Subject: servo motor with drive for our feeding machines

Hello,

We build feeding and cut-to-length machines and need an AC servo motor with its matching drive, bought as one kit. We expect to take 6,000 kits a year and aim to pay no more than €350 a kit.

At the shaft we need 15 N m continuously at 1,500 rpm (2.3 kW) and 38 N m for accelerating, both ways, from three-phase 380 V. The load's inertia is 0.015 kg m². It stops from full speed up to ten times a minute, and we want no extra braking hardware in the cabinet. The axis is horizontal, so nothing has to hold it at standstill. Position must survive a power cut, at 23 bits a turn.

The motor bolts to our existing plates: 130 mm square flange, 110 h7 pilot, four M8 bolts on a 145 mm circle. Our hubs take a 22 h6 shaft that stands out 55 mm, with a 6 x 6 x 40 key. They load it with 686 N across, at the middle of the key, and 196 N along it either way. The bearings should last 20,000 hours at that load. There is room for 270 mm behind the flange face and 130 mm above the axis, cable plugs not counted. Coolant splashes the motor: IP65 with the cables plugged in, the shaft's exit excepted. Shaft and sockets must reach us clean and undamaged.

The drive hangs on a cabinet's back wall in air of up to 45 °C, IP20, within 105 mm width, 230 mm height and 230 mm depth, plugs and wires not counted. Our looms end in a 44-pin and a 15-pin high-density D-sub and two RJ45 plugs. Everything must be wired, read and set from the front, without a laptop.

One fitter carries the kit to the machine, so please stay under 17 kg.

Regards,
Purchasing, machine division

The designer's answer:

## What the axis asks for

- Power: 15 N m × 157 rad/s = 2.36 kW.
- Each stop: ½ × (0.015 + 0.003 for the rotor) × 157² = 222 J. Ten a minute make 37 W.
- The front bearing carries the hub's load with leverage, and the thrust may come from either way.
- The flange, pilot, shaft and plugs are fixed. The frame, winding, cooling and case are open.

## Main choices

| Question | Chosen | Alternative | Why it loses |
|---|---|---|---|
| Torque | Direct drive, 110 mm stack | Half the stack at 3,000 rpm with a 2:1 gear | It frees 55 mm at most, which a coaxial stage with its bearings and seal takes back. It adds backlash and cost |
| Winding | 12 slots, 10 poles, one coil a tooth | Coils spread over several teeth | Crossing coil ends need more length and copper |
| Frame | Extruded tube | Die-cast tube | 1° of draft over 171 mm leaves 3 mm a side to bore away |
| Drive layout | Boards upright, front to back | Boards parallel to the back wall | Even at 105 × 230 mm, 2.2 mm walls leave 227 cm²; the power board needs 166 × 162 mm, or 269 cm² |

The price aim settles the first and third rows: no gearbox, and a frame whose section and screw holes come from one extrusion die.

## Aiming for 38 N m from a 130 mm frame

The stator is 122 mm outside and 80 mm in the bore. Forty turns a coil give 2.5 N m/A, so 15 N m takes 6 A and the peak takes 15.2 A if the iron doesn't saturate. The 1.06 mm wire then carries 6 / 0.88 = 6.8 A/mm² at rated load. Back EMF is 227 V between lines at 1,500 rpm, inside 380 V; the winding's own drop comes on top.

Twenty arc magnets sit on a 71 mm core in two rows, staggered by 3°. A glass band covers each row. The air gap is 40 − 35.5 − 3.6 − 0.25 = 0.65 mm. The shields' 122 h6 spigots in an H7 bore can shift the rotor by 0.033 mm at most, a twentieth of that gap.

## Shaft and bearings

A 6206 in front, between a shoulder and a circlip, locates the shaft. A 6204 behind floats against a 90 N wave washer. Their centres are 165.5 mm apart.

- Front reaction: 686 × 211 / 165.5 = 875 N.
- With 196 + 90 N of thrust, the equivalent load is 0.56 × 875 + 2.0 × 286 = 1,060 N.
- Life at a rating of 19.5 kN: (19,500 / 1,060)³ × 10⁶ / 90,000 = 69,000 h.
- At the keyway's end, bending is 686 × 20 / 882 = 16 MPa and torsion 38,000 / 1,928 = 20 MPa. Together they make 38 MPa; the keyway's notch factors, about 2.2 and 3, raise it to 110 MPa, against some 250 MPa of fatigue strength in C45.

The 25 mm shoulder stands 1.5 mm in front of the pilot's face, so a hub pushed home runs clear of the shield.

## A frame that has to stay tight when hot

Aluminium outgrows steel. The stator is therefore 0.2 mm larger than the housing's bore. At 110 °C the difference in growth is 11.5 × 10⁻⁶ × 122 × 90 = 0.126 mm, which leaves 0.074 mm of grip, or 0.034 mm in the widest H7 bore, less the stack's tolerance, still to be set. A spring pin only clocks the stack.

Four M5 screws pass the torque to the front shield by friction: 38 / 0.068 = 560 N is needed, and 4 × 5,000 × 0.15 = 3,000 N is there.

## Folding the drive into 92 mm

From the left come the power board, the module, a 5 mm plate, seven fins 38 mm high, and the braking resistor on the fins' tips. The control board stands at the right wall, with its ports in front. One die-cast heat sink is plate, fins, back wall and mounting tabs. A 60 mm fan blows up through the fins.

The link stands at 380 × 1.414 = 537 V, so two 400 V capacitors are in series. Braking brings each to 375 V if they share evenly; their balancing must be worked out. The module is for 1,200 V and 35 A; the motor's crest is 15.2 × 1.414 = 21.5 A.

The 100 ohm, 80 W resistor has to take the 37 W of stopping. At about 750 V it draws 5.6 kW. Full braking torque at full speed gives 6.0 kW, but only for the first moment, and the capacitors first take up ½ × 410 µF × (750² − 537²) = 56 J.

## Pieces and processes at 6,000 a year

| Pieces | Material | Process | What it asks of the shape |
|---|---|---|---|
| Housing | 6063-T6 | Extruded, bored | One section throughout |
| Shields, encoder cover | A380 | Die-cast, turned | Draft; about 0.5 mm of stock on machined faces |
| Connector base | A380 | Die-cast to size | Screw holes cored from both ends |
| Heat sink | A380 | Die-cast, milled | Fins taper by 1.4° a side |
| Laminations | M400-50A | Stamped | Half-sheared pegs join the sheets |
| Tooth insulators | PA6-GF30 V0 | Moulded | Drawn along the shaft |
| Slot wedges; liners | PA6-GF30 V0; PET faced with aramid paper | Extruded; folded | Constant section |
| Shaft | C45 | Turned, hardened, ground | Steps fall away from one collar |
| Balance rings | 11SMnPb30 | Turned | Plain ring |
| Shell, front, terminal cover, fan holder | PC-ABS V0 | Moulded | Snaps within reach of slides |
| Display flap | PC V0 | Moulded | Forks snap over axles |
| Keypad; shaft guard | Silicone; TPE | Moulded | Draft |
| Dust caps; base gasket | NBR | Moulded; die-cut | Flat sealing faces |
| Insulating sheet | PC V0 | Die-cut | Flat |
| Boards | FR4 | Etched, soldered | Upright, on screws |

Bearings, seal, O-rings, magnets, encoder, receptacles, power module, capacitors, fan and resistor are bought.

## Leads with length to spare

Three phase leads rise into the connector base, and an earth lead starts on the housing inside it. All four are 35 mm too long, so the receptacle can be soldered above the base and turned down. The encoder's lead makes a turn round it, and the display's lead makes a loop. Cover and front can thus be drawn off before they are unplugged. A ribbon joins power and control boards.

## Assembly and service

1. Wind and dip the stator, and shrink the housing over it.
2. Build the rotor, put it into the front shield, and guide both into the stator.
3. Add rear shield, encoder and cover, then the power connector and the guard. Each cap is one piece with its receptacle's gasket, so it goes on with the receptacle.
4. Screw power board, module, resistor and control board to the heat sink. Slide the shell on from the front, fit the fan from below, and snap on the front.

The fan comes out from below after two screws.

## Check against the brief

| Target | Verdict |
|---|---|
| 15 N m at 1,500 rpm; 38 N m | 15 N m: 6 A suffices, and 227 V of back EMF leaves 153 V for the winding's drop; continuous heating to be tested. 38 N m isn't shown: saturation and the voltage drop at 15.2 A must be worked out |
| Ten stops a minute, nothing outside | Resistor inside, 37 W of 80 W; but that rating is for a cool, flat seat, and the derating on fin tips at up to 85 °C must be worked out |
| Absolute position, 23 bits | Met within one turn by the bought encoder; missed for whole turns, as nothing counts them without power, so the machine must home after a cut. A 23-bit multiturn encoder that counts on without mains must replace it; its fit under the cover and its price are to be checked |
| Flange, pilot, shaft, key | Met: 130 mm; 110 h7; four 9 mm holes on 145 mm; 22 h6, 55 mm out; 6 × 6 × 40 |
| 686 N and 196 N | 686 N met, with 110 MPa in the shaft; 196 N rearward isn't shown: the bearing's seat needs retaining compound, to be tested |
| 20,000 h | Met for fatigue, 69,000 h; grease life to be tested |
| 270 mm behind, 130 mm above | Met: 241 and 115.4 mm, with the cap on; a cable plug needs more height |
| IP65 motor | To be tested |
| Clean and undamaged on arrival | Guard and two caps fitted; to be tested in transit |
| Drive 105 × 230 × 230 mm | Met: 92 × 204 × 207.2 mm, over tabs and port posts |
| IP20; air of 45 °C | To be tested; the drive stops when its sink reaches 85 °C |
| Plugs, wiring, reading and setting in front | Met: four ports, five digits, four keys |
| 17 kg | Met by estimate: 14.7 kg; weigh the first kit |
| €350 | Not costed; it must be before release. Direct drive, the extruded frame, one-piece heat sink and snapped case serve it |

Trade-offs I accept, all but the three fits and the missing safe-torque-off input, which stay open:

- Rearward thrust pulls the shaft's collar away from the front bearing. The rear washer's 90 N and the front bearing's press fit have to hold it. The fit gives, at the least interference of 2 µm, about 2.6 MPa × 1,508 mm² × 0.08 = 0.3 kN, but smoothing of the ground seat can use up the 2 µm. Retaining compound must be added there.
- The rotor core's 0.06 mm press is hard. Cold, each half stack would need about 140 MPa × 5,875 mm² × 0.12 = 99 kN, so the cores go on warm. The holes in the sheets can bring the stress to yield; a lighter press must be worked out, as 38 N m needs only 38 / 0.017 = 2.2 kN.
- The shrink fit strains the housing by 0.2 / 122 = 0.16%, or 115 MPa on average, and its thin walls take more than their share, which can pass the 170 MPa yield of 6063-T6. Their stress must be worked out and, if too high, a stronger alloy such as 6082-T6 chosen. The first housings are to be gauged.
- Power wires leave the drive to the left and need space there.
- There is no safe-torque-off input. A stop button must open the mains contactor, but braking leaves the link at up to 750 V, where it still holds ½ × 410 µF × 750² = 115 J, enough to jerk the feed onto a hand. The boards must get a two-channel safe-torque-off input that blocks the gate drivers as soon as the machine's safety relay drops it, a set time after the stop button and whether or not the axis has braked; its plug and its approval will add cost, and the plug's place in front is to be checked. The mains filter also belongs to the cabinet.
- The 24 V supply is built on the power board and is calculated only. Starting and its switch's peak voltage are to be measured on the first board.

The model below still has the single-turn encoder and boards without the safe-torque-off input. I will release neither motor nor drive until both are changed and the open points above are settled.

design.py (build123d, millimetres) builds the pieces and their assembly, and ends with product, the parts list, where each made piece names the folder of its shop programs. Its other words: bodies: what moves as one, the first standing still; joins: how the copies of a body hold; joints: a tree, each at 0 in the pose drawn; holds_by: the pair that keeps a setting, or hand, or load; loose: taken away before the rest moves; stops: copies that meet at the end of a range; cables: drawn only; order: each copy with the way it comes from, and how far; show: about six seconds of the product at work; stands: false if it is held, hung or bolted down; mounted: what a wall, door or bench holds; in_place: wound, tied or threaded where it sits; carries: the load of its use; yearly: how many are made in a year; spec: the ratings, loads, sizes and flows of such a product; drives: what moves each axis; tolerances: datums, sizes and fits that matter, by piece. Part 1 of 3:

FILE: design.py
"""AC servo kit: a 15 N m, 2.3 kW motor with a 130 mm flange, and its 380 V drive, capped as they are shipped."""

import math
from functools import cache

from build123d import *


# ---- Motor. Its pieces have z along the shaft, rearward from the mounting face, and y up. ----
STOCK = 0.5  # left on the cast faces that are machined
LEAD_IN = 0.5
EDGE_BREAK = 0.4  # round the rear shield's turned face
M3_DEEP, M4_DEEP, WING_DEEP = 7.5, 8.5, 6.5  # threads in the castings
FLANGE, FLANGE_T, FLANGE_CORNER = 130, 13, 18
MOUNT_PCD, MOUNT_HOLE = 145, 9  # 130 frame: four M8 bolts
PILOT_D, PILOT_H = 110, 5  # 130 frame: pilot 110 h7
RECESS_D, RECESS_DEEP, HUB_D = 100, 3.5, 50
RIB_W, RIB_H, RIB_R = 9.5, 1.4, 0.8
FRAME_PCD, FRAME_ANGLE = 136, 31.5  # the M5 frame screws
POCKET_W, POCKET_DEEP = 12.7, 7
SHIELD_WALL, RIM_WEB, SHIELD_DRAFT = 4, 15, 1.5
SHIELD_ROOM_D = 116.6
SPIGOT_H, COVER_PLAY = 7, 0.09
SPIGOT_PLAY, SPIGOT_BAND = 0.01, [-0.015, 0.01]  # 122 h6 in the housing's H7 bore: these spigots centre the rotor
CORD, GROOVE_W, GROOVE_DEEP, GROOVE_AT = 1.5, 2, 1.2, 2.5  # O-rings on the spigots
SEAL_D, SEAL_OD, SEAL_W, SEAL_Z = 25, 40, 7, -4.5  # DIN 3760 lip seal
LIP_D = 33  # the seal's shoulder
FRONT_BEARING, FRONT_BEARING_Z = (30, 62, 16), 5.5  # 6206
FRONT_BOSS_D, FRONT_BOSS_END = 72, 28
CIRCLIP_D, CIRCLIP_T, CIRCLIP_SLOT = 65, 2, 2.15  # DIN 472 for a bore of 62

HOUSING, HOUSING_FLAT, HOUSING_L = 129, 84, 171
FLUTES, FLUTE_W, FLUTE_DEEP = (20, 25.2, 30.4, 35.6), 2.8, 1.6
HOUSING_STEP_D = 120.6  # the stator stops on this step
FRAME_THREAD = 16
REAR_Z = FLANGE_T + HOUSING_L
REAR_T = 10
REAR_BEARING, REAR_BEARING_Z = (20, 47, 14), -12  # 6204, from the rear shield's joint face
REAR_BOSS_D, REAR_BOSS_END, REAR_HOLE = 60, -14, 18
WAVE_OD, WAVE_ID, WAVE_T, WAVE_H = 46.6, 39.2, 0.6, 2.2  # 3.9 high when free
INNER_BOSS_Z = -4
COVER_Z = REAR_Z + REAR_T
COVER_BORE, COVER_D, COVER_L, COVER_END = 92, 98.5, 47, 3.5
COVER_PCD, COVER_EAR, COVER_EAR_T = 110, 11, 5
PAD_W, PAD_Y, PAD_Z, PAD_HOLE = 40, 50, 25, 26  # the seat of the encoder's receptacle
ENCODER_D, ENCODER_H, ENCODER_WINGS, ENCODER_HUB_H = 40, 24, 53, 16
ENCODER_LIFT, FLEXURE_T = 3, 0.3  # the body floats this far off the shield, on a leaf of about 8 N/mm

BASE, BASE_H, BASE_WALL, BASE_HOLE, BASE_Z = 42, 25.2, 3, 27, 158
POST_D, LAND_D, BASE_BORE = 10, 6.6, (4.6, 3.4)  # the base's screw posts, their bare ends, and their cored holes
EARTH_AT, EARTH_TURN = (13, BASE_Z - 3.5), 205  # the earth screw under the base, as x and z, and the way its lug points
LEAD_HOLE, LEAD_HOLE_Z = 14, 164
GROMMET_BORE, GROMMET_D, GROMMET_L, GROMMET_GRIP, GROMMET_SUNK = 11.5, 17, 5, 2.6, 1
GASKET_T, GASKET_GAP, GASKET_HOLE = 1.5, 1.2, LAND_D + 0.4  # its thickness free and squeezed, and its holes for the posts
RECEPTACLE, RECEPTACLE_T, RECEPTACLE_PITCH = 38, 3, 30  # size 28 round receptacle with a square flange
BARREL_D, BARREL_H, INSERT_D, INSERT_H = 32, 19, 24, 8
CAP_D, CAP_RIM, CAP_H, CAP_TOP, CAP_TAB = 35.4, 38.5, 17.5, 1.5, 23.5
STRAP_W, STRAP_T, STRAP_REACH, CAP_SEAT = 7, 1.2, 37.5, 1

# 12 slots, 10 poles, 40 turns a coil: 2.5 N m/A, so 15 N m at 6 A and 38 N m at 15 A, with 227 V between lines at 1500 rpm.
SLOTS, POLES = 12, 10
SHEET, STACK, STACK_Z = 0.5, 110, 34
SHEETS = round(STACK / SHEET)
STATOR_D, STATOR_BORE, SHRINK = 122, 80, 0.2  # at 110 C the housing still grips by 0.075
LOCK_D, LOCK_H, STATOR_LOCK_AT, ROTOR_LOCK_AT = 2, 0.25, 58, 29  # half-sheared pegs that interlock the sheets
DOWEL_D, DOWEL_L, DOWEL_Z, NOTCH_W, NOTCH_DEEP = 4, 5, STACK_Z + STACK - 2.5, 4.2, 1.8  # the pin that clocks the stator
DOWEL_WALL, DOWEL_TAPER, DOWEL_SLOT = 0.8, 0.75, 0.5  # ISO 8752 slotted spring pin, 4.4 across when free
TOOTH_W, SHOE_AT, YOKE_AT, SLOT_MOUTH, SLOT_CORNER = 10, 41.5, 53.5, 3, 0.6
PEG_AT, PEG_HOLE = 56, 2.5
LINER_T, LINER_R, LINER_LIP, LINER_OVER = 0.5, 0.4, 4.8, 2
WEDGE_T, WEDGE_LAP, WEDGE_OVER, NEEDLE_LANE = 0.6, 3, 6, 2.4  # the wedge goes into the lane that the winding needle leaves
SADDLE_H, CHEEK_H, CHEEK_T = 3, 12, 1.2  # tooth insulator
CORE_D, CORE_SEAT, CORE_PRESS = 71, 34, 0.06
CORE_RIB, CORE_HOLE, CORE_HOLE_AT = (1.4, 0.7), 5, 23
MAGNET_T, MAGNET_EDGE, MAGNET_ARC, STAGGER, BAND_T = 3.6, 1.3, 33.4, 3, 0.25
RING_D, RING_T, RING_RELIEF = 76, 5, (64, 0.4)  # balance rings, relieved for the pegs

SHAFT_D, SHAFT_OUT = 22, 55  # 22 h6
SHOULDER_Z, SHOULDER_LEAD = -PILOT_H - 1.5, (0.3, 1.1)  # a hub stops clear of the shield; the seal's lips go on over a slight cone
KEY_W, KEY_L, KEYWAY_DEEP, KEY_Z = 6, 40, 3.5, -32  # DIN 6885 A 6 x 6 x 40
KEYWAY_W = KEY_W - 0.02  # P9
SEAT_PRESS = 0.012  # k5 bearing seats
COLLAR_D, WAIST_D, NECK_D, STUB_D, STUB_L = 37, 26, 16, 9, 11.5
NOSE_THREAD, STUB_THREAD = (6, 16), (4, 10)  # size and depth
GUARD_WALL, GUARD_FLANGE, GUARD_STEP, GUARD_MOUTH = 1.2, 33.5, 28, -5.6

# ---- Drive. Its pieces have x to the right, y rearward and z up from the case's lower left front corner. ----
CASE_W, CASE_H, CASE_CORNER, DRIVE_DEPTH, TAB_H = 92, 180, 1.5, 203, 12
WALL, FRONT_WALL, FRONT_D, DRAFT = 2.2, 2.5, 20, 0.5
PANEL_T, LAP_T, LAP_L, TONGUE_L = 2, 1.1, 3, 8
INSIDE_R, SHUT_OFF = PANEL_T / 2, 3  # the front's inside corners, and the lean of its windows, where the mould's halves shut on each other
SNAP_Z, SNAP_W, SNAP_Y, BARB = (26.5, 153.5), 15, (24, 27.5), 0.6
SNAP_ROOM = 0.25  # between a barb's square face and the edge of its window in the shell
SEAM_X, FLAP_Z, FLAP_T, FLAP_DEEP, FLAP_PIVOT, FLAP_OPEN = 50, 147.5, 1.5, 7.7, (3.4, 176.5), 101
GRIP_X, GRIP_H = (53.5, 66), 4
BAY_W, BAY_H, BAY_RIM = 31, 136, 8
WIRE_SLOT, WIRE_FLOOR = 8, 17.5  # a slot in the bay's rim for each lug, down past its seat
DETENT_AT, DETENT, DETENT_PAD = (2.6, 0.55), (0.7, 0.35, 0.5), (3.4, 0.4)  # the flap's studs: place, radii and height; its pad: width and height
CHANNEL_X = 26.8  # from here to the bay's edge, a channel with a floor runs beside the cover
DOOR_W, DOOR_T, DOOR_PIVOT, DOOR_HINGES, DOOR_OPEN = 26.5, 1.6, (24.5, 4.2), (27.5, 113.5), 113
KNUCKLE_OUT, HINGE_BACK = 3.2, 11  # how far the knuckles stand out from the pivot, and where their lugs end
AXLE_D, FORK_T, PLAY = 2, 3, 0.2
LAMP_AT, LAMP_HOLE = (7.7, 142.6), 3.2
PORT_X, RJ45_Z, RJ45_L, RJ45_H = 78, 124.2, 32.4, 13.5
DSUB_44, DSUB_15 = (78, 47.04), (34, 24.99)  # centre and post spacing of D-sub shells B and E
BLANK_AT, BLANK = (79, 10), (12, 9.5)
DISPLAY_AT, DISPLAY = (71, 168.5), (30, 10, 7)
KEYS_X, KEYS_Z, BUTTON_D, BUTTON_H, SWITCH_H = (59, 67, 75, 83), 152.5, 5, 3.6, 4.3
DISPLAY_SCREWS, DISPLAY_HOLE = [(57, 159.5), (85, 159.5)], 2.4
VENT, VENT_PITCH, VENT_X = (22, 2.6), 6, (20, 46, 72)

BACK_Y, BACK_INSET = 198, 2.5
PLATE_X, PLATE_T, PLATE_Y, PLATE_Z, ARM_Y, ARM_W = 22, 5, 112, (10, 170), 38, 10
ARM_TIP, ARM_PLAY, SOCKET_WALL = 12, 0.15, 1.4  # the upper arm runs on into a socket of the front
FIN_ROOT, FIN_H, FIN_PITCH, FINS, SINK_DRAFT = 4, 38, 10, 7, 1.4
LUG_Z, LUG_Y, LUG_T = (23, 157), (191, 194.5), 5
WALL_HOLES = [(x, z) for x in (10, 82) for z in (-6, 186)]  # for M5
EARTH_X, EARTH_Y, EARTH_Z, EARTH_SCREWS = 3.8, (17, 25), (5.5, 16.5), [(9.5, 11), (20.5, 11)]  # the lower arm ends in an earth block in the terminal bay
FAN_AT, FAN_Z, FAN, FAN_T, FAN_PITCH, FAN_BORE, FAN_WALL = (58, 152), 6, 60, 25, 50, 57, 5
FAN_SEAT = 34  # half the width of the fan's wall
HATCH = (9, 62, 100, 127)  # x and y of the opening under the fan's plug
RESISTOR_X, RESISTOR_Z, RESISTOR_PITCH = PLATE_X + PLATE_T + FIN_H, 107, 104  # it lies on the milled tips of the fins
FIXTURE_HOLES = [(80, 15), (80, 165), (191, 90)]  # the casting is screwed down by these while its fins are milled
SENSOR_AT = (116, 70)  # the thermistor's screw in the plate, beside the module
BOARD_T, POWER_X, CONTROL_X, STANDOFF = 1.6, 12, 84.5, 50  # the boards' component faces
POWER_Y, CONTROL_Y, BOARD_Z = (22, 188), (4, 110), (9, 171)
POWER_SCREWS = [(y, z) for y in (44, 182) for z in (15, 165)]
CONTROL_SCREWS = [(y, z) for y in (56, 104) for z in (15, 165)]
BOARD_HOLE, DRIVER_HOLE = 3.2, 9  # the module's screws go through the board
MODULE_AT, MODULE, MODULE_PITCH = (137, 80), (34, 85, 5.7), 77
TERMINAL_Y, TERMINAL_Z, TERMINAL_POLES, TERMINAL_PITCH, TERMINAL_H = 28, 76, 10, 11, 14
POLES_AT = [TERMINAL_PITCH * ((TERMINAL_POLES - 1) / 2 - k) for k in range(TERMINAL_POLES)]  # L1 L2 L3 B3 B2 B1 U V W N, from the top
LINKED = (3, 4)  # the poles B3 and B2
CAPACITORS, CAPACITOR = [(53, 138), (90, 138)], (35, 60)  # their live cans keep 4.5 from the sink
POWER_RIBBON, CONTROL_RIBBON = (88, 27), (88, 42)  # where the sockets stand, as y and z
FAN_SOCKET, SENSOR_SOCKET, RESISTOR_SOCKET = (109.5, 20), (103, 37), (62, 81)
KEYS_SOCKET, DISPLAY_SOCKET = (36, 162.5), (43, 162.5)

# ---- The pair as they stand: the motor hangs by its flange, the drive by its tabs. ----
AXIS_Z, DRIVE_X = 76, 74

LOW = (Align.CENTER, Align.CENTER, Align.MIN)
HIGH = (Align.CENTER, Align.CENTER, Align.MAX)
CUT = Mode.SUBTRACT
TAP_DRILL = {3: 2.5, 4: 3.3, 5: 4.2, 6: 5}
PITCH = {3: 0.5, 4: 0.7, 5: 0.8, 6: 1}


def polar(r, degrees):
    return r * math.cos(math.radians(degrees)), r * math.sin(math.radians(degrees))


def slope(degrees):
    return math.tan(math.radians(degrees))


MOUNT_HOLES = [polar(MOUNT_PCD / 2, 45 + 90 * k) for k in range(4)]
FRAME_SCREWS = [polar(FRAME_PCD / 2, FRAME_ANGLE + 90 * k) for k in range(4)]
SPARE_PORTS = [(y, x) for x, y in FRAME_SCREWS]
COVER_SCREWS = [polar(COVER_PCD / 2, 45 + 90 * k) for k in range(4)]
ENCODER_SCREWS = [(side * ENCODER_WINGS / 2, 0) for side in (-1, 1)]
RECEPTACLE_SCREWS = [(a * RECEPTACLE_PITCH / 2, b * RECEPTACLE_PITCH / 2) for a in (-1, 1) for b in (-1, 1)]
STATOR_LOCKS = [polar(STATOR_LOCK_AT, (k + 0.5) * 360 / SLOTS) for k in range(0, SLOTS, 2)]
ROTOR_LOCKS = [polar(ROTOR_LOCK_AT, k * 360 / POLES) for k in range(1, POLES, 2)]
FAN_SCREWS = [(side * FAN_PITCH / 2, side * FAN_PITCH / 2) for side in (-1, 1)]
FAN_PINS = [(x, -y) for x, y in FAN_SCREWS]
MODULE_SCREWS = [(MODULE_AT[0], MODULE_AT[1] + side * MODULE_PITCH / 2) for side in (-1, 1)]
RESISTOR_SCREWS = [(FAN_AT[1], RESISTOR_Z + side * RESISTOR_PITCH / 2) for side in (-1, 1)]
ROOT_X = PLATE_X + PLATE_T
DISPLAY_Y = FLAP_DEEP + DISPLAY[2]


def half_section(points, corners=(), radius=1):
    """A half section through the axis from points (r, z); the corners listed by number are rounded."""
    with BuildSketch(Plane.XZ) as section:
        Polygon(*points, align=None)
        if corners:
            fillet([v for v in section.vertices() if any(math.dist((v.X, v.Y), points[k]) < 0.01 for k in corners)], radius)
    return section.sketch


def span(u0, u1, v0, v1, radius=0, mode=Mode.ADD):
    """A rectangle between two pairs of sizes, in the open sketch."""
    with Locations(((u0 + u1) / 2, (v0 + v1) / 2)):
        if radius:
            RectangleRounded(abs(u1 - u0), abs(v1 - v0), radius, mode=mode)
        else:
            Rectangle(abs(u1 - u0), abs(v1 - v0), mode=mode)


def block(x0, x1, y0, y1, z0, z1, mode=Mode.ADD):
    """A box between three pairs of sizes, in the open part."""
    with Locations(((x0 + x1) / 2, (y0 + y1) / 2, (z0 + z1) / 2)):
        Box(abs(x1 - x0), abs(y1 - y0), abs(z1 - z0), mode=mode)


def at_y(y):
    """The plane across y, seen from the front: its coordinates are x and z."""
    return Plane.XZ.offset(-y)


def drill_depth(size, depth):
    return depth + 3 * PITCH[size]


def tapped(places, out, size, depth, through=0):
    """Tapped holes at places on faces that look along out: the thread at its major diameter over the tap drill's hole."""
    r, end = TAP_DRILL[size] / 2, through or drill_depth(size, depth)
    with Locations(*[Plane(p, z_dir=out) for p in places]):
        Cylinder(size / 2, depth, align=HIGH, mode=CUT)
        Cylinder(r, end, align=HIGH, mode=CUT)
        if not through:
            with Locations((0, 0, -end)):
                Cone(0, r, r * slope(20), align=HIGH, mode=CUT)


def spigot(d, z, way, play=SPIGOT_PLAY):
    """Points (r, z) along a spigot for a bore of d, from its root at z to its tip: O-ring groove and lead-in."""
    r, root = (d - play) / 2, d / 2 - GROOVE_DEEP
    steps = [(r, 0), (r, GROOVE_AT), (root, GROOVE_AT), (root, GROOVE_AT + GROOVE_W), (r, GROOVE_AT + GROOVE_W), (r, SPIGOT_H - LEAD_IN), (r - LEAD_IN, SPIGOT_H)]
    return [(a, z + way * b) for a, b in steps]


# ---- Motor: frame ----
FRONT_BORE = [(SEAL_OD / 2 + LEAD_IN, -PILOT_H), (SEAL_OD / 2, -PILOT_H + LEAD_IN), (SEAL_OD / 2, SEAL_Z + SEAL_W), (LIP_D / 2, SEAL_Z + SEAL_W), (LIP_D / 2, FRONT_BEARING_Z),
              (FRONT_BEARING[1] / 2, FRONT_BEARING_Z), (FRONT_BEARING[1] / 2, FRONT_BOSS_END - LEAD_IN), (FRONT_BEARING[1] / 2 + LEAD_IN, FRONT_BOSS_END)]
CIRCLIP_Z = FRONT_BEARING_Z + FRONT_BEARING[2]


def rim_pockets(rim, low, high, mouth, floor):
    """The cores that thin a shield's rim: on each flat, what lies between the spigot and rim, from low to high."""
    with BuildPart() as pair:
        for side, end in ((-1, low), (1, high)):
            for z, inset in ((mouth, 0), (floor, abs(floor - mouth) * slope(3))):
                with BuildSketch(Plane.XY.offset(z)) as pocket:
                    span(STATOR_D / 4, rim - inset, side * (RIM_WEB + inset), end - side * inset)
                    Circle(STATOR_D / 2 + 1.2 + inset, mode=CUT)
                    fillet(pocket.vertices(), 1.1 - inset)
            loft()
    return [Rot(0, 0, 90 * k) * core for core in pair.solids() for k in range(4)]


@cache
def front_shield_casting():
    face, back, nose = -STOCK, FLANGE_T + STOCK, -PILOT_H - STOCK
    recess, tip, end = RECESS_DEEP - PILOT_H, FLANGE_T + SPIGOT_H + STOCK, FRONT_BOSS_END + STOCK
    floor, seat = recess + SHIELD_WALL, FRONT_BEARING[1] / 2
    with BuildPart() as shield:
        with BuildSketch(Plane.XY.offset(face)):
            RectangleRounded(FLANGE, FLANGE, FLANGE_CORNER)
        extrude(amount=back - face, taper=SHIELD_DRAFT)
        revolve(half_section([(0, nose), (PILOT_D / 2 + STOCK, nose), (PILOT_D / 2 + STOCK + 0.25, face), (0, face)]), Axis.Z)
        revolve(half_section([(0, back), (STATOR_D / 2 + STOCK + 0.25, back), (STATOR_D / 2 + STOCK, tip), (0, tip)]), Axis.Z)
        revolve(half_section([(HUB_D / 2, nose), (HUB_D / 2 + 0.5, recess), (RECESS_D / 2 - 0.6, recess), (RECESS_D / 2 + 0.1, nose)], (1, 2), 1.2), Axis.Z, mode=CUT)
        for k in range(4):  # four flat ribs with blended edges cross the recess
            with BuildSketch(Plane.YZ.rotated((0, 0, 45 + 90 * k)).offset(HUB_D / 2 - 1.5)) as rib:
                with Locations((0, recess + 0.2 - (RIB_H + 0.2) / 2)):
                    Trapezoid(RIB_W + 0.8, RIB_H + 0.2, 75, rotation=180)
                fillet(rib.vertices().group_by(Axis.Y)[0], RIB_R)
            extrude(amount=(RECESS_D - HUB_D) / 2 + 2.5)
        # the room for the coil ends, round the bearing's boss, with its ribs
        revolve(half_section([(0, tip), (0, floor), (SHIELD_ROOM_D / 2 - 0.3, floor), (SHIELD_ROOM_D / 2 + 0.25, tip)], (2,), 2), Axis.Z, mode=CUT)
        revolve(half_section([(0, floor), (FRONT_BOSS_D / 2 + 3, floor), (FRONT_BOSS_D / 2 + 0.5, floor + 0.01), (FRONT_BOSS_D / 2 - 0.5, end), (0, end)], (2,), 1.5), Axis.Z)
        with BuildSketch(Plane.XY.offset(floor - 0.5)):
            with PolarLocations((FRONT_BOSS_D + SHIELD_ROOM_D) / 4, 8, 22.5):
                Rectangle((SHIELD_ROOM_D - FRONT_BOSS_D) / 2 + 4, 3.4)
        extrude(amount=10, taper=3)
        revolve(half_section([(0, nose), (SEAL_OD / 2 - 0.3, nose), (SEAL_OD / 2 - 0.8, SEAL_Z + SEAL_W - 0.4), (LIP_D / 2 - 0.6, SEAL_Z + SEAL_W - 0.4),
                              (LIP_D / 2 - 0.3, FRONT_BEARING_Z - 0.8), (seat - 4.2, FRONT_BEARING_Z - 0.8), (seat - 4, FRONT_BEARING_Z + 0.4),
                              (seat - 1.1, FRONT_BEARING_Z + 0.4), (seat - 0.3, end), (0, end)]), Axis.Z, mode=CUT)
        for k in range(4):  # pockets for the frame screws, open to the edge
            with BuildSketch(Plane.XY.offset(face).rotated((0, 0, 90 * k))):
                with Locations((FRAME_SCREWS[0][0] + 8, FRAME_SCREWS[0][1])):
                    SlotCenterToCenter(16, POCKET_W)
            extrude(amount=POCKET_DEEP - face, taper=3.5, mode=CUT)
        with Locations(*[(x, y, face) for x, y in MOUNT_HOLES]):
            Cone(MOUNT_HOLE / 2 - 1, MOUNT_HOLE / 2 - 0.3, back - face, align=LOW, mode=CUT)
        with BuildSketch(Plane.XY.offset(back)):  # the flange is cored out from behind
            with PolarLocations(0, 4):
                SlotArc(Edge.make_circle(STATOR_D / 2 + 2.9, start_angle=39, end_angle=51.5), 3.4)
                SlotArc(Pos(*MOUNT_HOLES[0]) * Edge.make_circle(MOUNT_HOLE - 0.5, start_angle=-35, end_angle=125), 3.2)
        extrude(amount=SHIELD_WALL - back, taper=3, mode=CUT)
        add(rim_pockets(FLANGE / 2 - 2.1, 8.6 - MOUNT_HOLES[0][1], FRAME_SCREWS[0][1] - POCKET_W / 2 - 2, back, SHIELD_WALL), mode=CUT)
    return shield.part


def make_front_shield():
    far, tip = FLANGE, FLANGE_T + SPIGOT_H
    with BuildPart() as shield:
        add(front_shield_casting())
        revolve(half_section([(0, -PILOT_H), (PILOT_D / 2 - LEAD_IN, -PILOT_H), (PILOT_D / 2 - 0.01, LEAD_IN - PILOT_H), (PILOT_D / 2 - 0.01, 0), (far, 0), (far, -10), (0, -10)]), Axis.Z, mode=CUT)
        revolve(half_section([(far, FLANGE_T), *spigot(STATOR_D, FLANGE_T, 1), (FRONT_BOSS_D / 2 + 5, tip), (FRONT_BOSS_D / 2 + 5, FRONT_BOSS_END), (0, FRONT_BOSS_END), (0, 40), (far, 40)]), Axis.Z, mode=CUT)
        revolve(half_section([(0, -PILOT_H), *FRONT_BORE, (0, FRONT_BOSS_END)]), Axis.Z, mode=CUT)
        with Locations((0, 0, CIRCLIP_Z)):
            Cylinder(CIRCLIP_D / 2, CIRCLIP_SLOT, align=LOW, mode=CUT)
        with Locations(*MOUNT_HOLES):
            Cylinder(MOUNT_HOLE / 2, FLANGE_T, align=LOW, mode=CUT)
            Cone(MOUNT_HOLE / 2 + 0.4, MOUNT_HOLE / 2, 0.4, align=LOW, mode=CUT)
        with Locations(*FRAME_SCREWS):
            Cylinder(5.5 / 2, FLANGE_T, align=LOW, mode=CUT)
    return shield.part


@cache
def housing_outline():
    """Four flats on a tube; between them the corners are free for the mounting bolts."""
    with BuildSketch() as outline:
        Circle(HOUSING / 2 - 0.2)
        RectangleRounded(HOUSING, HOUSING_FLAT, 3)
        RectangleRounded(HOUSING_FLAT, HOUSING, 3)
        fillet([v for v in outline.vertices() if abs(math.hypot(v.X, v.Y) - HOUSING / 2 + 0.2) < 0.01], 3)
    return outline.sketch


@cache
def housing_profile():
    with BuildSketch() as profile:
        add(housing_outline())
        for k in range(4):
            flutes = FLUTES[1:] if k == 1 else FLUTES  # the top is plain under the connector's base
            with Locations(Rot(0, 0, 90 * k)):
                with Locations(*[(HOUSING / 2, side * at) for at in flutes for side in (-1, 1)]):
                    RectangleRounded(2 * FLUTE_DEEP, FLUTE_W, 0.8, mode=CUT)
        Circle(HOUSING_STEP_D / 2, mode=CUT)
        with Locations(*FRAME_SCREWS, *SPARE_PORTS):
            Circle(TAP_DRILL[5] / 2, mode=CUT)
    return profile.sketch


HOUSING_SEAT = SPIGOT_H + 1
BASE_SCREWS = [(x, BASE_Z - FLANGE_T + z) for x, z in RECEPTACLE_SCREWS]


def make_housing():
    r, step = STATOR_D / 2, STACK_Z - FLANGE_T
    with BuildPart() as housing:
        extrude(housing_profile(), amount=HOUSING_L)
        revolve(half_section([(0, 0), (r + LEAD_IN, 0), (r, 1.5), (r, HOUSING_SEAT), (0, HOUSING_SEAT)]), Axis.Z, mode=CUT)
        revolve(half_section([(0, step), (r, step), (r, HOUSING_L - 1.5), (r + LEAD_IN, HOUSING_L), (0, HOUSING_L)]), Axis.Z, mode=CUT)
        with Locations(*[(x, y, z) for x, y in FRAME_SCREWS for z in (0, HOUSING_L - FRAME_THREAD)]):
            Cylinder(5 / 2, FRAME_THREAD, align=LOW, mode=CUT)
        with Locations(Plane((0, HOUSING / 2, LEAD_HOLE_Z - FLANGE_T), z_dir=(0, 1, 0))):
            Cylinder(LEAD_HOLE / 2, 8, align=HIGH, mode=CUT)
            Cylinder(GROMMET_D / 2 + 1, GROMMET_SUNK, align=HIGH, mode=CUT)
        with Locations(Plane((0, HOUSING / 2, DOWEL_Z - FLANGE_T), z_dir=(0, 1, 0))):
            Cylinder(DOWEL_D / 2, 8, align=HIGH, mode=CUT)
        tapped([(x, HOUSING / 2, z) for x, z in BASE_SCREWS], (0, 1, 0), 3, 8, through=8)
        tapped([(EARTH_AT[0], HOUSING / 2, EARTH_AT[1] - FLANGE_T)], (0, 1, 0), 4, 8, through=8)
    return housing.part


WAVE_Z = REAR_BEARING_Z + REAR_BEARING[2]
REAR_BORE = [(REAR_BEARING[1] / 2 + LEAD_IN, REAR_BOSS_END), (REAR_BEARING[1] / 2 + 0.01, REAR_BOSS_END + LEAD_IN), (REAR_BEARING[1] / 2 + 0.01, WAVE_Z + WAVE_H),
             (REAR_HOLE / 2, WAVE_Z + WAVE_H), (REAR_HOLE / 2, REAR_T)]
ENCODER_SEAT_D = COVER_BORE - 9


@cache
def rear_shield_casting():
    face, back, tip, end = -STOCK, REAR_T + STOCK, -SPIGOT_H - STOCK, REAR_BOSS_END - STOCK
    floor, seat, top = REAR_T - SHIELD_WALL, REAR_BEARING[1] / 2, REAR_T + SPIGOT_H + STOCK
    with BuildPart() as shield:
        with BuildSketch(Plane.XY.offset(face)):
            add(housing_outline())
        extrude(amount=back - face, taper=SHIELD_DRAFT)
        revolve(half_section([(0, face), (STATOR_D / 2 + STOCK + 0.25, face), (STATOR_D / 2 + STOCK, tip), (0, tip)]), Axis.Z)
        revolve(half_section([(ENCODER_SEAT_D / 2 - 0.8, back), (COVER_BORE / 2 + STOCK + 0.25, back), (COVER_BORE / 2 + STOCK, top), (ENCODER_SEAT_D / 2 - 0.3, top)]), Axis.Z)
        revolve(half_section([(0, tip), (0, floor), (SHIELD_ROOM_D / 2 - 0.2, floor), (SHIELD_ROOM_D / 2 + 0.25, tip)], (2,), 2), Axis.Z, mode=CUT)
        revolve(half_section([(0, floor), (REAR_BOSS_D / 2 + 3, floor), (REAR_BOSS_D / 2 + 0.4, floor - 0.01), (REAR_BOSS_D / 2 - 0.4, end), (0, end)], (2,), 1.5), Axis.Z)
        with Locations(*[(x, y, INNER_BOSS_Z) for x, y in COVER_SCREWS]):
            Cone(4, 4.4, floor + 1 - INNER_BOSS_Z, align=LOW)
        with BuildSketch(Plane.XY.offset(INNER_BOSS_Z)):  # webs tie the cover's bosses to the rim
            with PolarLocations(COVER_PCD / 2 + 2, 4, 45):
                Rectangle(4, 8.2)
        extrude(amount=floor + 1 - INNER_BOSS_Z, taper=-2)
        revolve(half_section([(0, end), (seat - 0.3, end), (seat - 1.05, WAVE_Z + WAVE_H - 0.4), (REAR_HOLE / 2 - 0.8, WAVE_Z + WAVE_H - 0.4), (REAR_HOLE / 2 - 0.3, back), (0, back)]), Axis.Z, mode=CUT)
        add(rim_pockets(HOUSING / 2 - 1.6, 2.2 - HOUSING_FLAT / 2, FRAME_SCREWS[0][1] - 5, face, floor + 1), mode=CUT)
        with Locations(*[(x, y, face) for x, y in FRAME_SCREWS]):
            Cone(2.5, 2, back - face, align=LOW, mode=CUT)
        with Locations(*[(x, y, back) for x, y in COVER_SCREWS]):
            Cone(1.25, 1.55, M4_DEEP, align=HIGH, mode=CUT)
    return shield.part


def make_rear_shield():
    far, top = FLANGE, REAR_T + SPIGOT_H
    with BuildPart() as shield:
        add(rear_shield_casting())
        revolve(half_section([(far, 0), *spigot(STATOR_D, 0, -1), (REAR_BOSS_D / 2 + 5, -SPIGOT_H), (REAR_BOSS_D / 2 + 5, REAR_BOSS_END), (0, REAR_BOSS_END), (0, -20), (far, -20)]), Axis.Z, mode=CUT)
        revolve(half_section([(far, REAR_T), *spigot(COVER_BORE, REAR_T, 1, COVER_PLAY), (ENCODER_SEAT_D / 2, top), (ENCODER_SEAT_D / 2, REAR_T), (0, REAR_T), (0, 30), (far, 30)]), Axis.Z, mode=CUT)
        revolve(half_section([(0, REAR_BOSS_END), *REAR_BORE, (0, REAR_T)]), Axis.Z, mode=CUT)
        chamfer(shield.faces().filter_by(Axis.Z).filter_by_position(Axis.Z, REAR_T - 0.1, REAR_T + 0.1).sort_by(SortBy.AREA)[-1].outer_wire().edges(), EDGE_BREAK)
        with Locations(*FRAME_SCREWS):
            Cylinder(5.5 / 2, REAR_T, align=LOW, mode=CUT)
        tapped([(x, y, REAR_T) for x, y in COVER_SCREWS], (0, 0, 1), 4, M4_DEEP)
        tapped([(x, y, REAR_T) for x, y in ENCODER_SCREWS], (0, 0, 1), 3, WING_DEEP)
    return shield.part


@cache
def encoder_cover_casting():
    face, room = -STOCK, COVER_L - COVER_END
    with BuildPart() as cover:
        revolve(half_section([(0, face), (COVER_D / 2, face), (COVER_D / 2 - 1, COVER_L), (0, COVER_L)], (2,), 5), Axis.Z)
        with BuildSketch(Plane.XY.offset(face)):
            span(-PAD_W / 2 - 0.9, PAD_W / 2 + 0.9, 30, PAD_Y + 1.2, 1.2)
        extrude(amount=COVER_L - face, taper=1)
        with BuildSketch(Plane.XY.offset(face)):
            with PolarLocations(COVER_PCD / 2 - 6, 4, 45):
                SlotCenterToCenter(12, COVER_EAR)
        extrude(amount=COVER_EAR_T - face, taper=2.5)
        revolve(half_section([(0, face), (COVER_BORE / 2 - 0.4, face), (COVER_BORE / 2 - 1.6, room), (0, room)], (2,), 2.5), Axis.Z, mode=CUT)
    return cover.part


def make_encoder_cover():
    r = COVER_BORE / 2
    with BuildPart() as cover:
        add(encoder_cover_casting())
        revolve(half_section([(0, -1), (FLANGE, -1), (FLANGE, 0), (r + LEAD_IN, 0), (r, 1.5), (r, HOUSING_SEAT), (0, HOUSING_SEAT)]), Axis.Z, mode=CUT)
        block(-PAD_W, PAD_W, PAD_Y, PAD_Y + 3, -1, COVER_L + 1, CUT)
        with Locations(Plane((0, PAD_Y, PAD_Z), z_dir=(0, 1, 0))):
            Cylinder(PAD_HOLE / 2, 12, align=HIGH, mode=CUT)
        tapped([(x, PAD_Y, PAD_Z + z) for x, z in RECEPTACLE_SCREWS], (0, 1, 0), 3, 11, through=11)
        with Locations(*COVER_SCREWS):
            Cylinder(4.5 / 2, COVER_EAR_T, align=LOW, mode=CUT)
    return cover.part


@cache
def base_room():
    """The hollow for the leads, between the four screw posts."""
    with BuildSketch() as room:
        Rectangle(BASE - 2 * BASE_WALL + 1, BASE - 2 * BASE_WALL + 1)
        with PolarLocations(0, 4):
            span((RECEPTACLE_PITCH - POST_D) / 2, BASE, (RECEPTACLE_PITCH - POST_D) / 2, BASE, POST_D / 2, CUT)
        fillet(room.vertices().filter_by(lambda v: max(abs(v.X), abs(v.Y)) > BASE / 2 - BASE_WALL), 1.8)
    return room.sketch


def make_connector_base():
    """Its posts reach through both gaskets and bear, bare, on the housing and on the receptacle's flange: they earth both and set the squeeze."""
    mouth, waist = BASE_BORE
    with BuildPart() as base:
        with BuildSketch():
            RectangleRounded(BASE + 0.8, BASE + 0.8, 4)
        extrude(amount=BASE_H, taper=1.2)
        fillet(base.faces().sort_by(Axis.Z)[-1].edges(), 1)
        extrude(base_room(), amount=BASE_H - 4, taper=2.1, mode=CUT)
        with Locations((0, 0, BASE_H)):
            Cone(BASE_HOLE / 2 + 0.4, BASE_HOLE / 2, 4, align=HIGH, mode=CUT)
        with Locations(*RECEPTACLE_SCREWS):
            Cone(LAND_D / 2 - 0.1, LAND_D / 2, GASKET_GAP, align=HIGH)
            with Locations((0, 0, BASE_H)):
                Cone(LAND_D / 2, LAND_D / 2 - 0.1, CAP_SEAT, align=LOW)
            with Locations((0, 0, BASE_H / 2)):
                Cone(mouth / 2, waist / 2, BASE_H / 2 + GASKET_GAP, align=HIGH, mode=CUT)
                Cone(waist / 2, mouth / 2, BASE_H / 2 + CAP_SEAT, align=LOW, mode=CUT)
    return base.part


@cache
def gasket_outline():
    with BuildSketch() as outline:
        RectangleRounded(BASE + 0.6, BASE + 0.6, 4)
        add(base_room(), mode=CUT)
        with Locations(*RECEPTACLE_SCREWS):
            Circle(GASKET_HOLE / 2, mode=CUT)
    return outline.sketch


def make_base_gasket():
    with BuildPart() as gasket:
        extrude(gasket_outline(), amount=GASKET_T)
    return gasket.part


CAP_Z = CAP_SEAT + RECEPTACLE_T + BARREL_H + CAP_TOP


def make_dust_cap():
    """Cap, tether and the receptacle's gasket in one piece; z = 0 is the face that the gasket is squeezed onto."""
    low, rim, r = (CAP_SEAT - STRAP_T) / 2, CAP_Z - CAP_H, BARREL_D / 2
    loop = (CAP_Z - low) / 2
    with BuildPart() as cap:
        with BuildSketch(Plane.XZ):
            with Locations((STRAP_REACH - loop - 10, low + loop)):
                SlotCenterToCenter(20, 2 * loop)
                SlotCenterToCenter(20, 2 * (loop - STRAP_T), mode=CUT)
            span(-50, r + 1, -5, 50, mode=CUT)
        extrude(amount=STRAP_W / 2, both=True)
        with BuildSketch(Plane.XY.offset(low)):
            RectangleRounded(RECEPTACLE + 1.6, RECEPTACLE + 1.6, 4)
            Circle(r + 0.2, mode=CUT)
            with Locations(*RECEPTACLE_SCREWS):
                Circle(GASKET_HOLE / 2, mode=CUT)
        extrude(amount=STRAP_T)
        with BuildSketch(Plane.XY.offset(CAP_Z)):
            Circle(CAP_RIM / 2)
            SlotOverall(2 * CAP_TAB, 10)
            span(0, CAP_TAB + 1, -6, 6, mode=CUT)
            Circle(CAP_RIM / 2)
        extrude(amount=-STRAP_T)
        revolve(half_section([(r + 0.1, rim), (CAP_D / 2, rim), (CAP_D / 2, CAP_Z), (0, CAP_Z), (0, CAP_Z - CAP_TOP), (r - 0.2, CAP_Z - CAP_TOP)]), Axis.Z)
    return cap.part


# ---- Motor: stator ----
HALF_SLOT = 180 / SLOTS


def in_slot(u, v, side):
    """A point at u along a tooth and v beside it, in the frame of the slot on +x that this tooth bounds."""
    c, s = polar(1, HALF_SLOT)
    return u * c + v * s, side * (v * c - u * s)


@cache
def stator_slot():
    """One slot, on +x, with its mouth."""
    walls = [(SHOE_AT, SHOE_AT * slope(HALF_SLOT)), (SHOE_AT, TOOTH_W / 2), (YOKE_AT, TOOTH_W / 2), (YOKE_AT, YOKE_AT * slope(HALF_SLOT))]
    with BuildSketch() as slot:
        Polygon(*[in_slot(u, v, 1) for u, v in walls], *[in_slot(u, v, -1) for u, v in walls[2:0:-1]], align=None)
        fillet(slot.vertices().filter_by(lambda v: abs(v.Y) > 1), SLOT_CORNER)
        span(STATOR_BORE / 2 - 2, SHOE_AT + 3, -SLOT_MOUTH / 2, SLOT_MOUTH / 2)
    return slot.sketch


def stator_notch():
    """Takes the housing's pin; it lies over a tooth, where the yoke carries least flux."""
    with BuildSketch() as notch:
        span(-NOTCH_W / 2, NOTCH_W / 2, STATOR_D / 2 - NOTCH_DEEP, STATOR_D / 2 + 0.6, 0.4)
    return notch.sketch


def interlocks(places):
    """A pit below and a peg above at each place, in the open sheet: each sheet is pressed into the one before it in the die."""
    with Locations(*places):
        Cylinder(LOCK_D / 2, LOCK_H, align=LOW, mode=CUT)
        with Locations((0, 0, SHEET)):
            Cylinder(LOCK_D / 2, LOCK_H, align=LOW)


def make_stator_lamination():
    with BuildPart() as sheet:
        with BuildSketch():
            Circle((STATOR_D + SHRINK) / 2)
            Circle(STATOR_BORE / 2, mode=CUT)
            with PolarLocations(0, SLOTS, HALF_SLOT):
                add(stator_slot(), mode=CUT)
            with PolarLocations(PEG_AT, SLOTS):
                Circle(PEG_HOLE / 2, mode=CUT)
            add(stator_notch(), mode=CUT)
        extrude(amount=SHEET)
        interlocks(STATOR_LOCKS)
    return sheet.part


def liner_path():
    """The corners of the liner's middle line, from one lip round the slot to the other."""
    gap = LINER_T / 2 + 0.02
    half = [(SHOE_AT + gap, TOOTH_W / 2 + LINER_LIP), (SHOE_AT + gap, TOOTH_W / 2 + gap), (YOKE_AT - gap, TOOTH_W / 2 + gap), (YOKE_AT - gap, (YOKE_AT - gap) * slope(HALF_SLOT))]
    return [in_slot(u, v, 1) for u, v in half] + [in_slot(u, v, -1) for u, v in half[2::-1]]


def make_slot_liner():
    with BuildPart() as liner:
        with BuildSketch():
            with BuildLine():
                FilletPolyline(*liner_path(), radius=LINER_R + LINER_T / 2)
            trace(line_width=LINER_T)
        extrude(amount=STACK + 2 * LINER_OVER)
    return liner.part


WEDGE_AT = SHOE_AT + LINER_T + 0.02


@cache
def wedge_outline():
    """In the slot on +x: a head that lies on both lips of the liner and shuts the mouth, and a web between the two coils."""
    tip, back, web = TOOTH_W / 2 + LINER_LIP - WEDGE_LAP, WEDGE_AT + WEDGE_T, (YOKE_AT - LINER_T - 0.3) / polar(1, HALF_SLOT)[0]
    head = [(WEDGE_AT, WEDGE_AT * slope(HALF_SLOT)), (WEDGE_AT, tip), (back, tip), (back, back * slope(HALF_SLOT))]
    with BuildSketch() as outline:
        Polygon(*[in_slot(u, v, 1) for u, v in head], *[in_slot(u, v, -1) for u, v in head[2:0:-1]], align=None)
        span(in_slot(*head[3], 1)[0] - WEDGE_T / 2, web, -WEDGE_T / 2, WEDGE_T / 2)
    return outline.sketch


def make_slot_wedge():
    with BuildPart() as wedge:
        extrude(wedge_outline(), amount=STACK + 2 * WEDGE_OVER, dir=(0, 0, 1))
    return wedge.part


def make_tooth_insulator():
    """Sits on the end of the tooth on +x: a saddle for the wire between two cheeks, and a peg in the yoke."""
    inner, outer = SHOE_AT - 0.05, YOKE_AT + 0.05
    with BuildPart() as insulator:
        with BuildSketch(Plane.YZ.offset(inner - 0.5)):
            RectangleRounded(TOOTH_W, 2 * SADDLE_H, 2)
            span(-TOOTH_W, TOOTH_W, -2 * SADDLE_H, 0, mode=CUT)
        extrude(amount=outer - inner + 1)
        with BuildSketch():
            span(inner - CHEEK_T, inner, -8.5, 8.5)
            span(outer, outer + CHEEK_T + 0.2, -12.5, 12.5)
        extrude(amount=CHEEK_H, taper=0.6)
        with BuildSketch():
            span(outer + 0.5, PEG_AT + 2, -2.5, 2.5)
        extrude(amount=1.5, taper=1)
        with BuildSketch():
            span(inner + 0.8, outer - 0.8, 1.6 - TOOTH_W / 2, TOOTH_W / 2 - 1.6, 0.8)
        extrude(amount=SADDLE_H - 1.5, taper=2, mode=CUT)
        with Locations((PEG_AT, 0, 0)):
            Cone(PEG_HOLE / 2 - 0.15, PEG_HOLE / 2 - 0.03, 2.5, align=HIGH)
    return insulator.part


def make_coil():
    """40 turns, wound by needle round the tooth on +x, drawn as one body; z = 0 is the middle of the stack."""
    inside, ends = TOOTH_W / 2 + LINER_T + 0.02, (WEDGE_AT + WEDGE_T + 0.05, YOKE_AT - LINER_T - 0.3)
    with BuildPart() as coil:
        for u in ends:
            build = u * slope(HALF_SLOT) - NEEDLE_LANE / 2 / polar(1, HALF_SLOT)[0] - inside
            with BuildSketch(Plane.YZ.offset(u)):
                RectangleRounded(2 * (inside + build), STACK + 2 * (SADDLE_H + build), build + 1)
        loft()
        with BuildSketch(Plane.YZ.offset(ends[0])):
            RectangleRounded(2 * inside, STACK + 2 * SADDLE_H, 1)
        extrude(amount=ends[1] - ends[0], mode=CUT)
    return coil.part


# ---- Motor: rotor ----
STUB_Z = COVER_Z + 1
SHAFT_STEPS = [(SHAFT_D - 0.01, SHOULDER_Z), (SEAL_D, FRONT_BEARING_Z - 0.5), (FRONT_BEARING[0] + SEAT_PRESS, CIRCLIP_Z), (COLLAR_D, STACK_Z - RING_T),
               (CORE_SEAT + CORE_PRESS, STACK_Z + STACK + RING_T + 1), (WAIST_D, REAR_Z + REAR_BEARING_Z), (REAR_BEARING[0] + SEAT_PRESS, REAR_Z + WAVE_Z),
               (NECK_D, STUB_Z), (STUB_D - 0.01, STUB_Z + STUB_L)]  # each diameter, and where it ends


def shaft_profile():
    """Points (r, z) from the nose to the stub, with a chamfer on every outside corner."""
    points, z = [], -SHAFT_OUT
    sizes = [0, *[d for d, _ in SHAFT_STEPS], 0]
    for k, (d, end) in enumerate(SHAFT_STEPS):
        across, along = {0: (1, 1), 1: SHOULDER_LEAD}.get(k, (LEAD_IN, LEAD_IN))
        points += [(d / 2 - across, z), (d / 2, z + along)] if sizes[k] < d else [(d / 2, z)]
        points += [(d / 2, end - LEAD_IN), (d / 2 - LEAD_IN, end)] if sizes[k + 2] < d else [(d / 2, end)]
        z = end
    return points


def make_shaft():
    end = SHAFT_STEPS[-1][1]
    with BuildPart() as shaft:
        revolve(half_section([(0, -SHAFT_OUT), *shaft_profile(), (0, end)]), Axis.Z)
        with BuildSketch(at_y(SHAFT_D / 2 - KEYWAY_DEEP)):
            with Locations((0, KEY_Z)):
                SlotOverall(KEY_L, KEYWAY_W, rotation=90)
        extrude(amount=-KEY_W, mode=CUT)
        tapped([(0, 0, -SHAFT_OUT)], (0, 0, -1), *NOSE_THREAD)
        tapped([(0, 0, end)], (0, 0, 1), *STUB_THREAD)
    return shaft.part


@cache
def rotor_outline():
    with BuildSketch() as outline:
        Circle(CORE_D / 2)
        with PolarLocations(CORE_D / 2, POLES, 180 / POLES):  # ribs that space the magnets
            RectangleRounded(2 * CORE_RIB[1], CORE_RIB[0], 0.3)
    return outline.sketch


def make_rotor_lamination():
    with BuildPart() as sheet:
        with BuildSketch():
            add(rotor_outline())
            Circle(CORE_SEAT / 2, mode=CUT)
            with PolarLocations(CORE_HOLE_AT, POLES // 2):
                Circle(CORE_HOLE / 2, mode=CUT)
        extrude(amount=SHEET)
        interlocks(ROTOR_LOCKS)
    return sheet.part


def make_balance_ring():
    """Its rim, at z = RING_T, bears on the stack."""
    a, b, c, rim, floor = CORE_SEAT / 2, RING_D / 2, LEAD_IN, RING_RELIEF[0] / 2, RING_T - RING_RELIEF[1]
    with BuildPart() as ring:
        revolve(half_section([(a + c, 0), (b - c, 0), (b, c), (b, RING_T - c), (b - c, RING_T), (rim, RING_T), (rim, floor), (a + c, floor), (a, floor - c), (a, c)]), Axis.Z)
    return ring.part

def make_magnet():
    r, half = CORE_D / 2, MAGNET_ARC / 2
    with BuildPart() as magnet:
        with BuildSketch():
            with BuildLine():
                ThreePointArc(polar(r, -half), (r, 0), polar(r, half))
                Line(polar(r, half), polar(r + MAGNET_EDGE, half))
                ThreePointArc(polar(r + MAGNET_EDGE, half), (r + MAGNET_T, 0), polar(r + MAGNET_EDGE, -half))
                Line(polar(r + MAGNET_EDGE, -half), polar(r, -half))
            make_face()
        extrude(amount=STACK / 2 - 0.1)
    return magnet.part


def make_magnet_band():
    """Lies on the crowns of one row of magnets and spans the gaps between them."""
    x, y = polar(CORE_D / 2 + MAGNET_EDGE, MAGNET_ARC / 2)
    rise = CORE_D / 2 + MAGNET_T - x
    crown = (y**2 + rise**2) / (2 * rise)
    with BuildPart() as band:
        for more, mode in ((BAND_T, Mode.ADD), (0, CUT)):
            with BuildSketch():
                RegularPolygon(CORE_D / 2 + MAGNET_T - crown, POLES)
                offset(amount=crown + more)
            extrude(amount=STACK / 2 - 0.1, mode=mode)
    return band.part


def make_shaft_guard():
    """A sleeve over shaft and key; its draft makes it grip the shaft's nose."""
    nose, mouth, w = -SHAFT_OUT, GUARD_MOUTH, GUARD_WALL
    tight, wide = SHAFT_D / 2 - 0.15, SHAFT_D / 2 + 0.35
    key_top, key_nose = SHAFT_D / 2 - KEYWAY_DEEP + KEY_W, KEY_Z - KEY_L / 2 - 0.3
    with BuildPart() as guard:
        revolve(half_section([(0, nose - w), (tight + w, nose - w), (wide + w, mouth - 2.4), (GUARD_STEP / 2, mouth - 2.4), (GUARD_STEP / 2 + 0.1, mouth - w),
                              (GUARD_FLANGE / 2, mouth - w), (GUARD_FLANGE / 2 + 0.05, mouth), (0, mouth)], (1,), 1.5), Axis.Z)
        with BuildSketch(Plane.XY.offset(mouth)):
            span(-KEY_W / 2 - 0.5 - w, KEY_W / 2 + 0.5 + w, 5, key_top + 0.5 + w, 1.4)
        extrude(amount=key_nose - w - mouth, taper=0.55)
        revolve(half_section([(0, nose), (tight, nose), (wide, mouth - w), (SEAL_D / 2 + 0.2, mouth - w), (SEAL_D / 2 + 0.3, mouth), (0, mouth)]), Axis.Z, mode=CUT)
        with BuildSketch(Plane.XY.offset(mouth)):
            span(-KEY_W / 2 - 0.5, KEY_W / 2 + 0.5, 5, key_top + 0.5)
        extrude(amount=key_nose - mouth, taper=0.55, mode=CUT)
    return guard.part


# ---- Drive: case ----
def case_outline(y, inset=0):
    with BuildSketch(at_y(y)) as outline:
        span(inset, CASE_W - inset, inset, CASE_H - inset, max(CASE_CORNER - inset, 0.6))
    return outline.sketch


def snap_barb(x, y0, y1, way):
    """A catch seen from above, on a wall at x: its square face at y0, its ramp toward y1, standing out along way."""
    with BuildSketch() as barb:
        Polygon((x - 0.3 * way, y0), (x + BARB * way, y0), (x + BARB * way, y0 + 0.25 * (y1 - y0)), (x, y1), (x - 0.3 * way, y1), align=None)
    return barb.face()


def dsub_window(z, posts, more=0):
    """The outline round a D-sub's shell and its two posts, in the open sketch."""
    with Locations((PORT_X, z)):
        RectangleRounded(11.6 + more, posts - 5.4 + more, 2.6)
        SlotCenterToCenter(posts, 6.4 + more, rotation=90)


FLAP_AXLES = [(SEAM_X, SEAM_X + FLAP_T + 0.3), (CASE_W - FLAP_T - 0.75, CASE_W - 0.2)]
DOOR_GAP = FORK_T + 2 * PLAY
DOOR_LUGS = DOOR_GAP / 2 + 1.8  # half the height of a pair
CATCH_Z, CATCH_W, CATCH_Y = TERMINAL_Z + POLES_AT[LINKED[0]], 7, (3.6, 6.2)  # beside B3, which takes no wire
BAY_WEBS = [TERMINAL_Z + POLES_AT[k] - TERMINAL_PITCH / 2 for k in (6, 9)] + [CATCH_Z]
EARTH_WINDOW = ((EARTH_X - ARM_PLAY, ROOT_X + ARM_PLAY), (EARTH_Z[0] - ARM_PLAY, EARTH_Z[1] + ARM_PLAY))
SKIN = FRONT_D * slope(DRAFT)


def detent_studs():
    """Places as y and z. One lies in the mouth of the flap's fork while it is shut, the other while it is open."""
    (y, z), reach, lead = FLAP_PIVOT, math.hypot(*DETENT_AT), math.degrees(math.atan2(*DETENT_AT[::-1]))
    return [(y + a, z + b) for a, b in (polar(reach, lead), polar(reach, -FLAP_OPEN - lead))]


def front_pocket(floor, outline, *walls):
    """A hollow of the front from its back to a floor at y, rounded inside; it spares the walls' rectangles."""
    with BuildPart() as pocket:
        for sizes, lean, mode in ((outline, DRAFT, Mode.ADD), *[(wall, -DRAFT, CUT) for wall in walls]):
            with BuildSketch(at_y(FRONT_D)):
                span(*sizes)
            extrude(amount=FRONT_D - floor, taper=lean, mode=mode)
        bottom, upright, _ = pocket.edges().group_by(Axis.Y, tol_digits=1)
        corners = [e for e in upright if min(abs(a - b) for a, b in zip((e.center().X,) * 2 + (e.center().Z,) * 2, outline)) < INSIDE_R]
        fillet(bottom + corners, INSIDE_R)
    return pocket.part


def arm_socket():
    """A tube on the back of the front's panel, blended into it inside and outside."""
    mouth, blend = FRONT_D - PANEL_T, PANEL_T / 4
    x0, x1, z0, z1 = PLATE_X - 0.4 - ARM_PLAY, ROOT_X + ARM_PLAY, PLATE_Z[1] - ARM_W - 0.4, PLATE_Z[1] + 0.4
    with BuildPart() as hollow:
        with BuildSketch(at_y(mouth)):
            span(x0, x1, z0, z1)
        extrude(amount=mouth - PANEL_T, taper=DRAFT)
        bottom, upright, _ = hollow.edges().group_by(Axis.Y, tol_digits=1)
        fillet(bottom + upright, blend)
    with BuildPart() as socket:
        block(x0 - 3, x1 + 3, PANEL_T / 2, PANEL_T, z0 - 3, z1 + 3)
        with BuildSketch(at_y(mouth)):
            span(x0 - SOCKET_WALL, x1 + SOCKET_WALL, z0 - SOCKET_WALL, z1 + SOCKET_WALL, blend + SOCKET_WALL)
        extrude(amount=mouth - PANEL_T, taper=-DRAFT)
        fillet(socket.faces().filter_by(Axis.Y).sort_by(Axis.Y)[1].inner_wires()[0].edges(), blend)
        add(hollow.part, mode=CUT)
    return socket.part


def axle_window(x0, x1, y0, y1, z0, z1, leaning):
    """The way of a core's blade behind an axle. It opens rearward, from y0 to y1, by the lean of each side: left, right, below and above."""
    with BuildPart() as window:
        for y in (y0, y1):
            left, right, below, above = ((y - y0) * slope(lean) for lean in leaning)
            with BuildSketch(at_y(y)):
                span(x0 - left, x1 + right, z0 - below, z1 + above)
        loft()
    return window.part


def cover_axle_window(z):
    return axle_window(DOOR_PIVOT[0] - AXLE_D / 2 - 0.4, CHANNEL_X, HINGE_BACK, FRONT_D, z - DOOR_LUGS, z + DOOR_LUGS, (SHUT_OFF, DRAFT, SHUT_OFF, SHUT_OFF))


def flap_axle_window():
    """Behind the recess it runs on as a shallow groove in the top wall."""
    (y, z), r, sides = FLAP_PIVOT, AXLE_D / 2, (SEAM_X - 0.3, FLAP_AXLES[0][1] + 0.1)
    wide = r + (FLAP_DEEP - y) * slope(SHUT_OFF)
    return axle_window(*sides, y, FLAP_DEEP, z - r, z + r, (0, 0, SHUT_OFF, SHUT_OFF)) + axle_window(*sides, FLAP_DEEP, FRONT_D + LAP_L, z - wide, z + wide, [DRAFT] * 4)
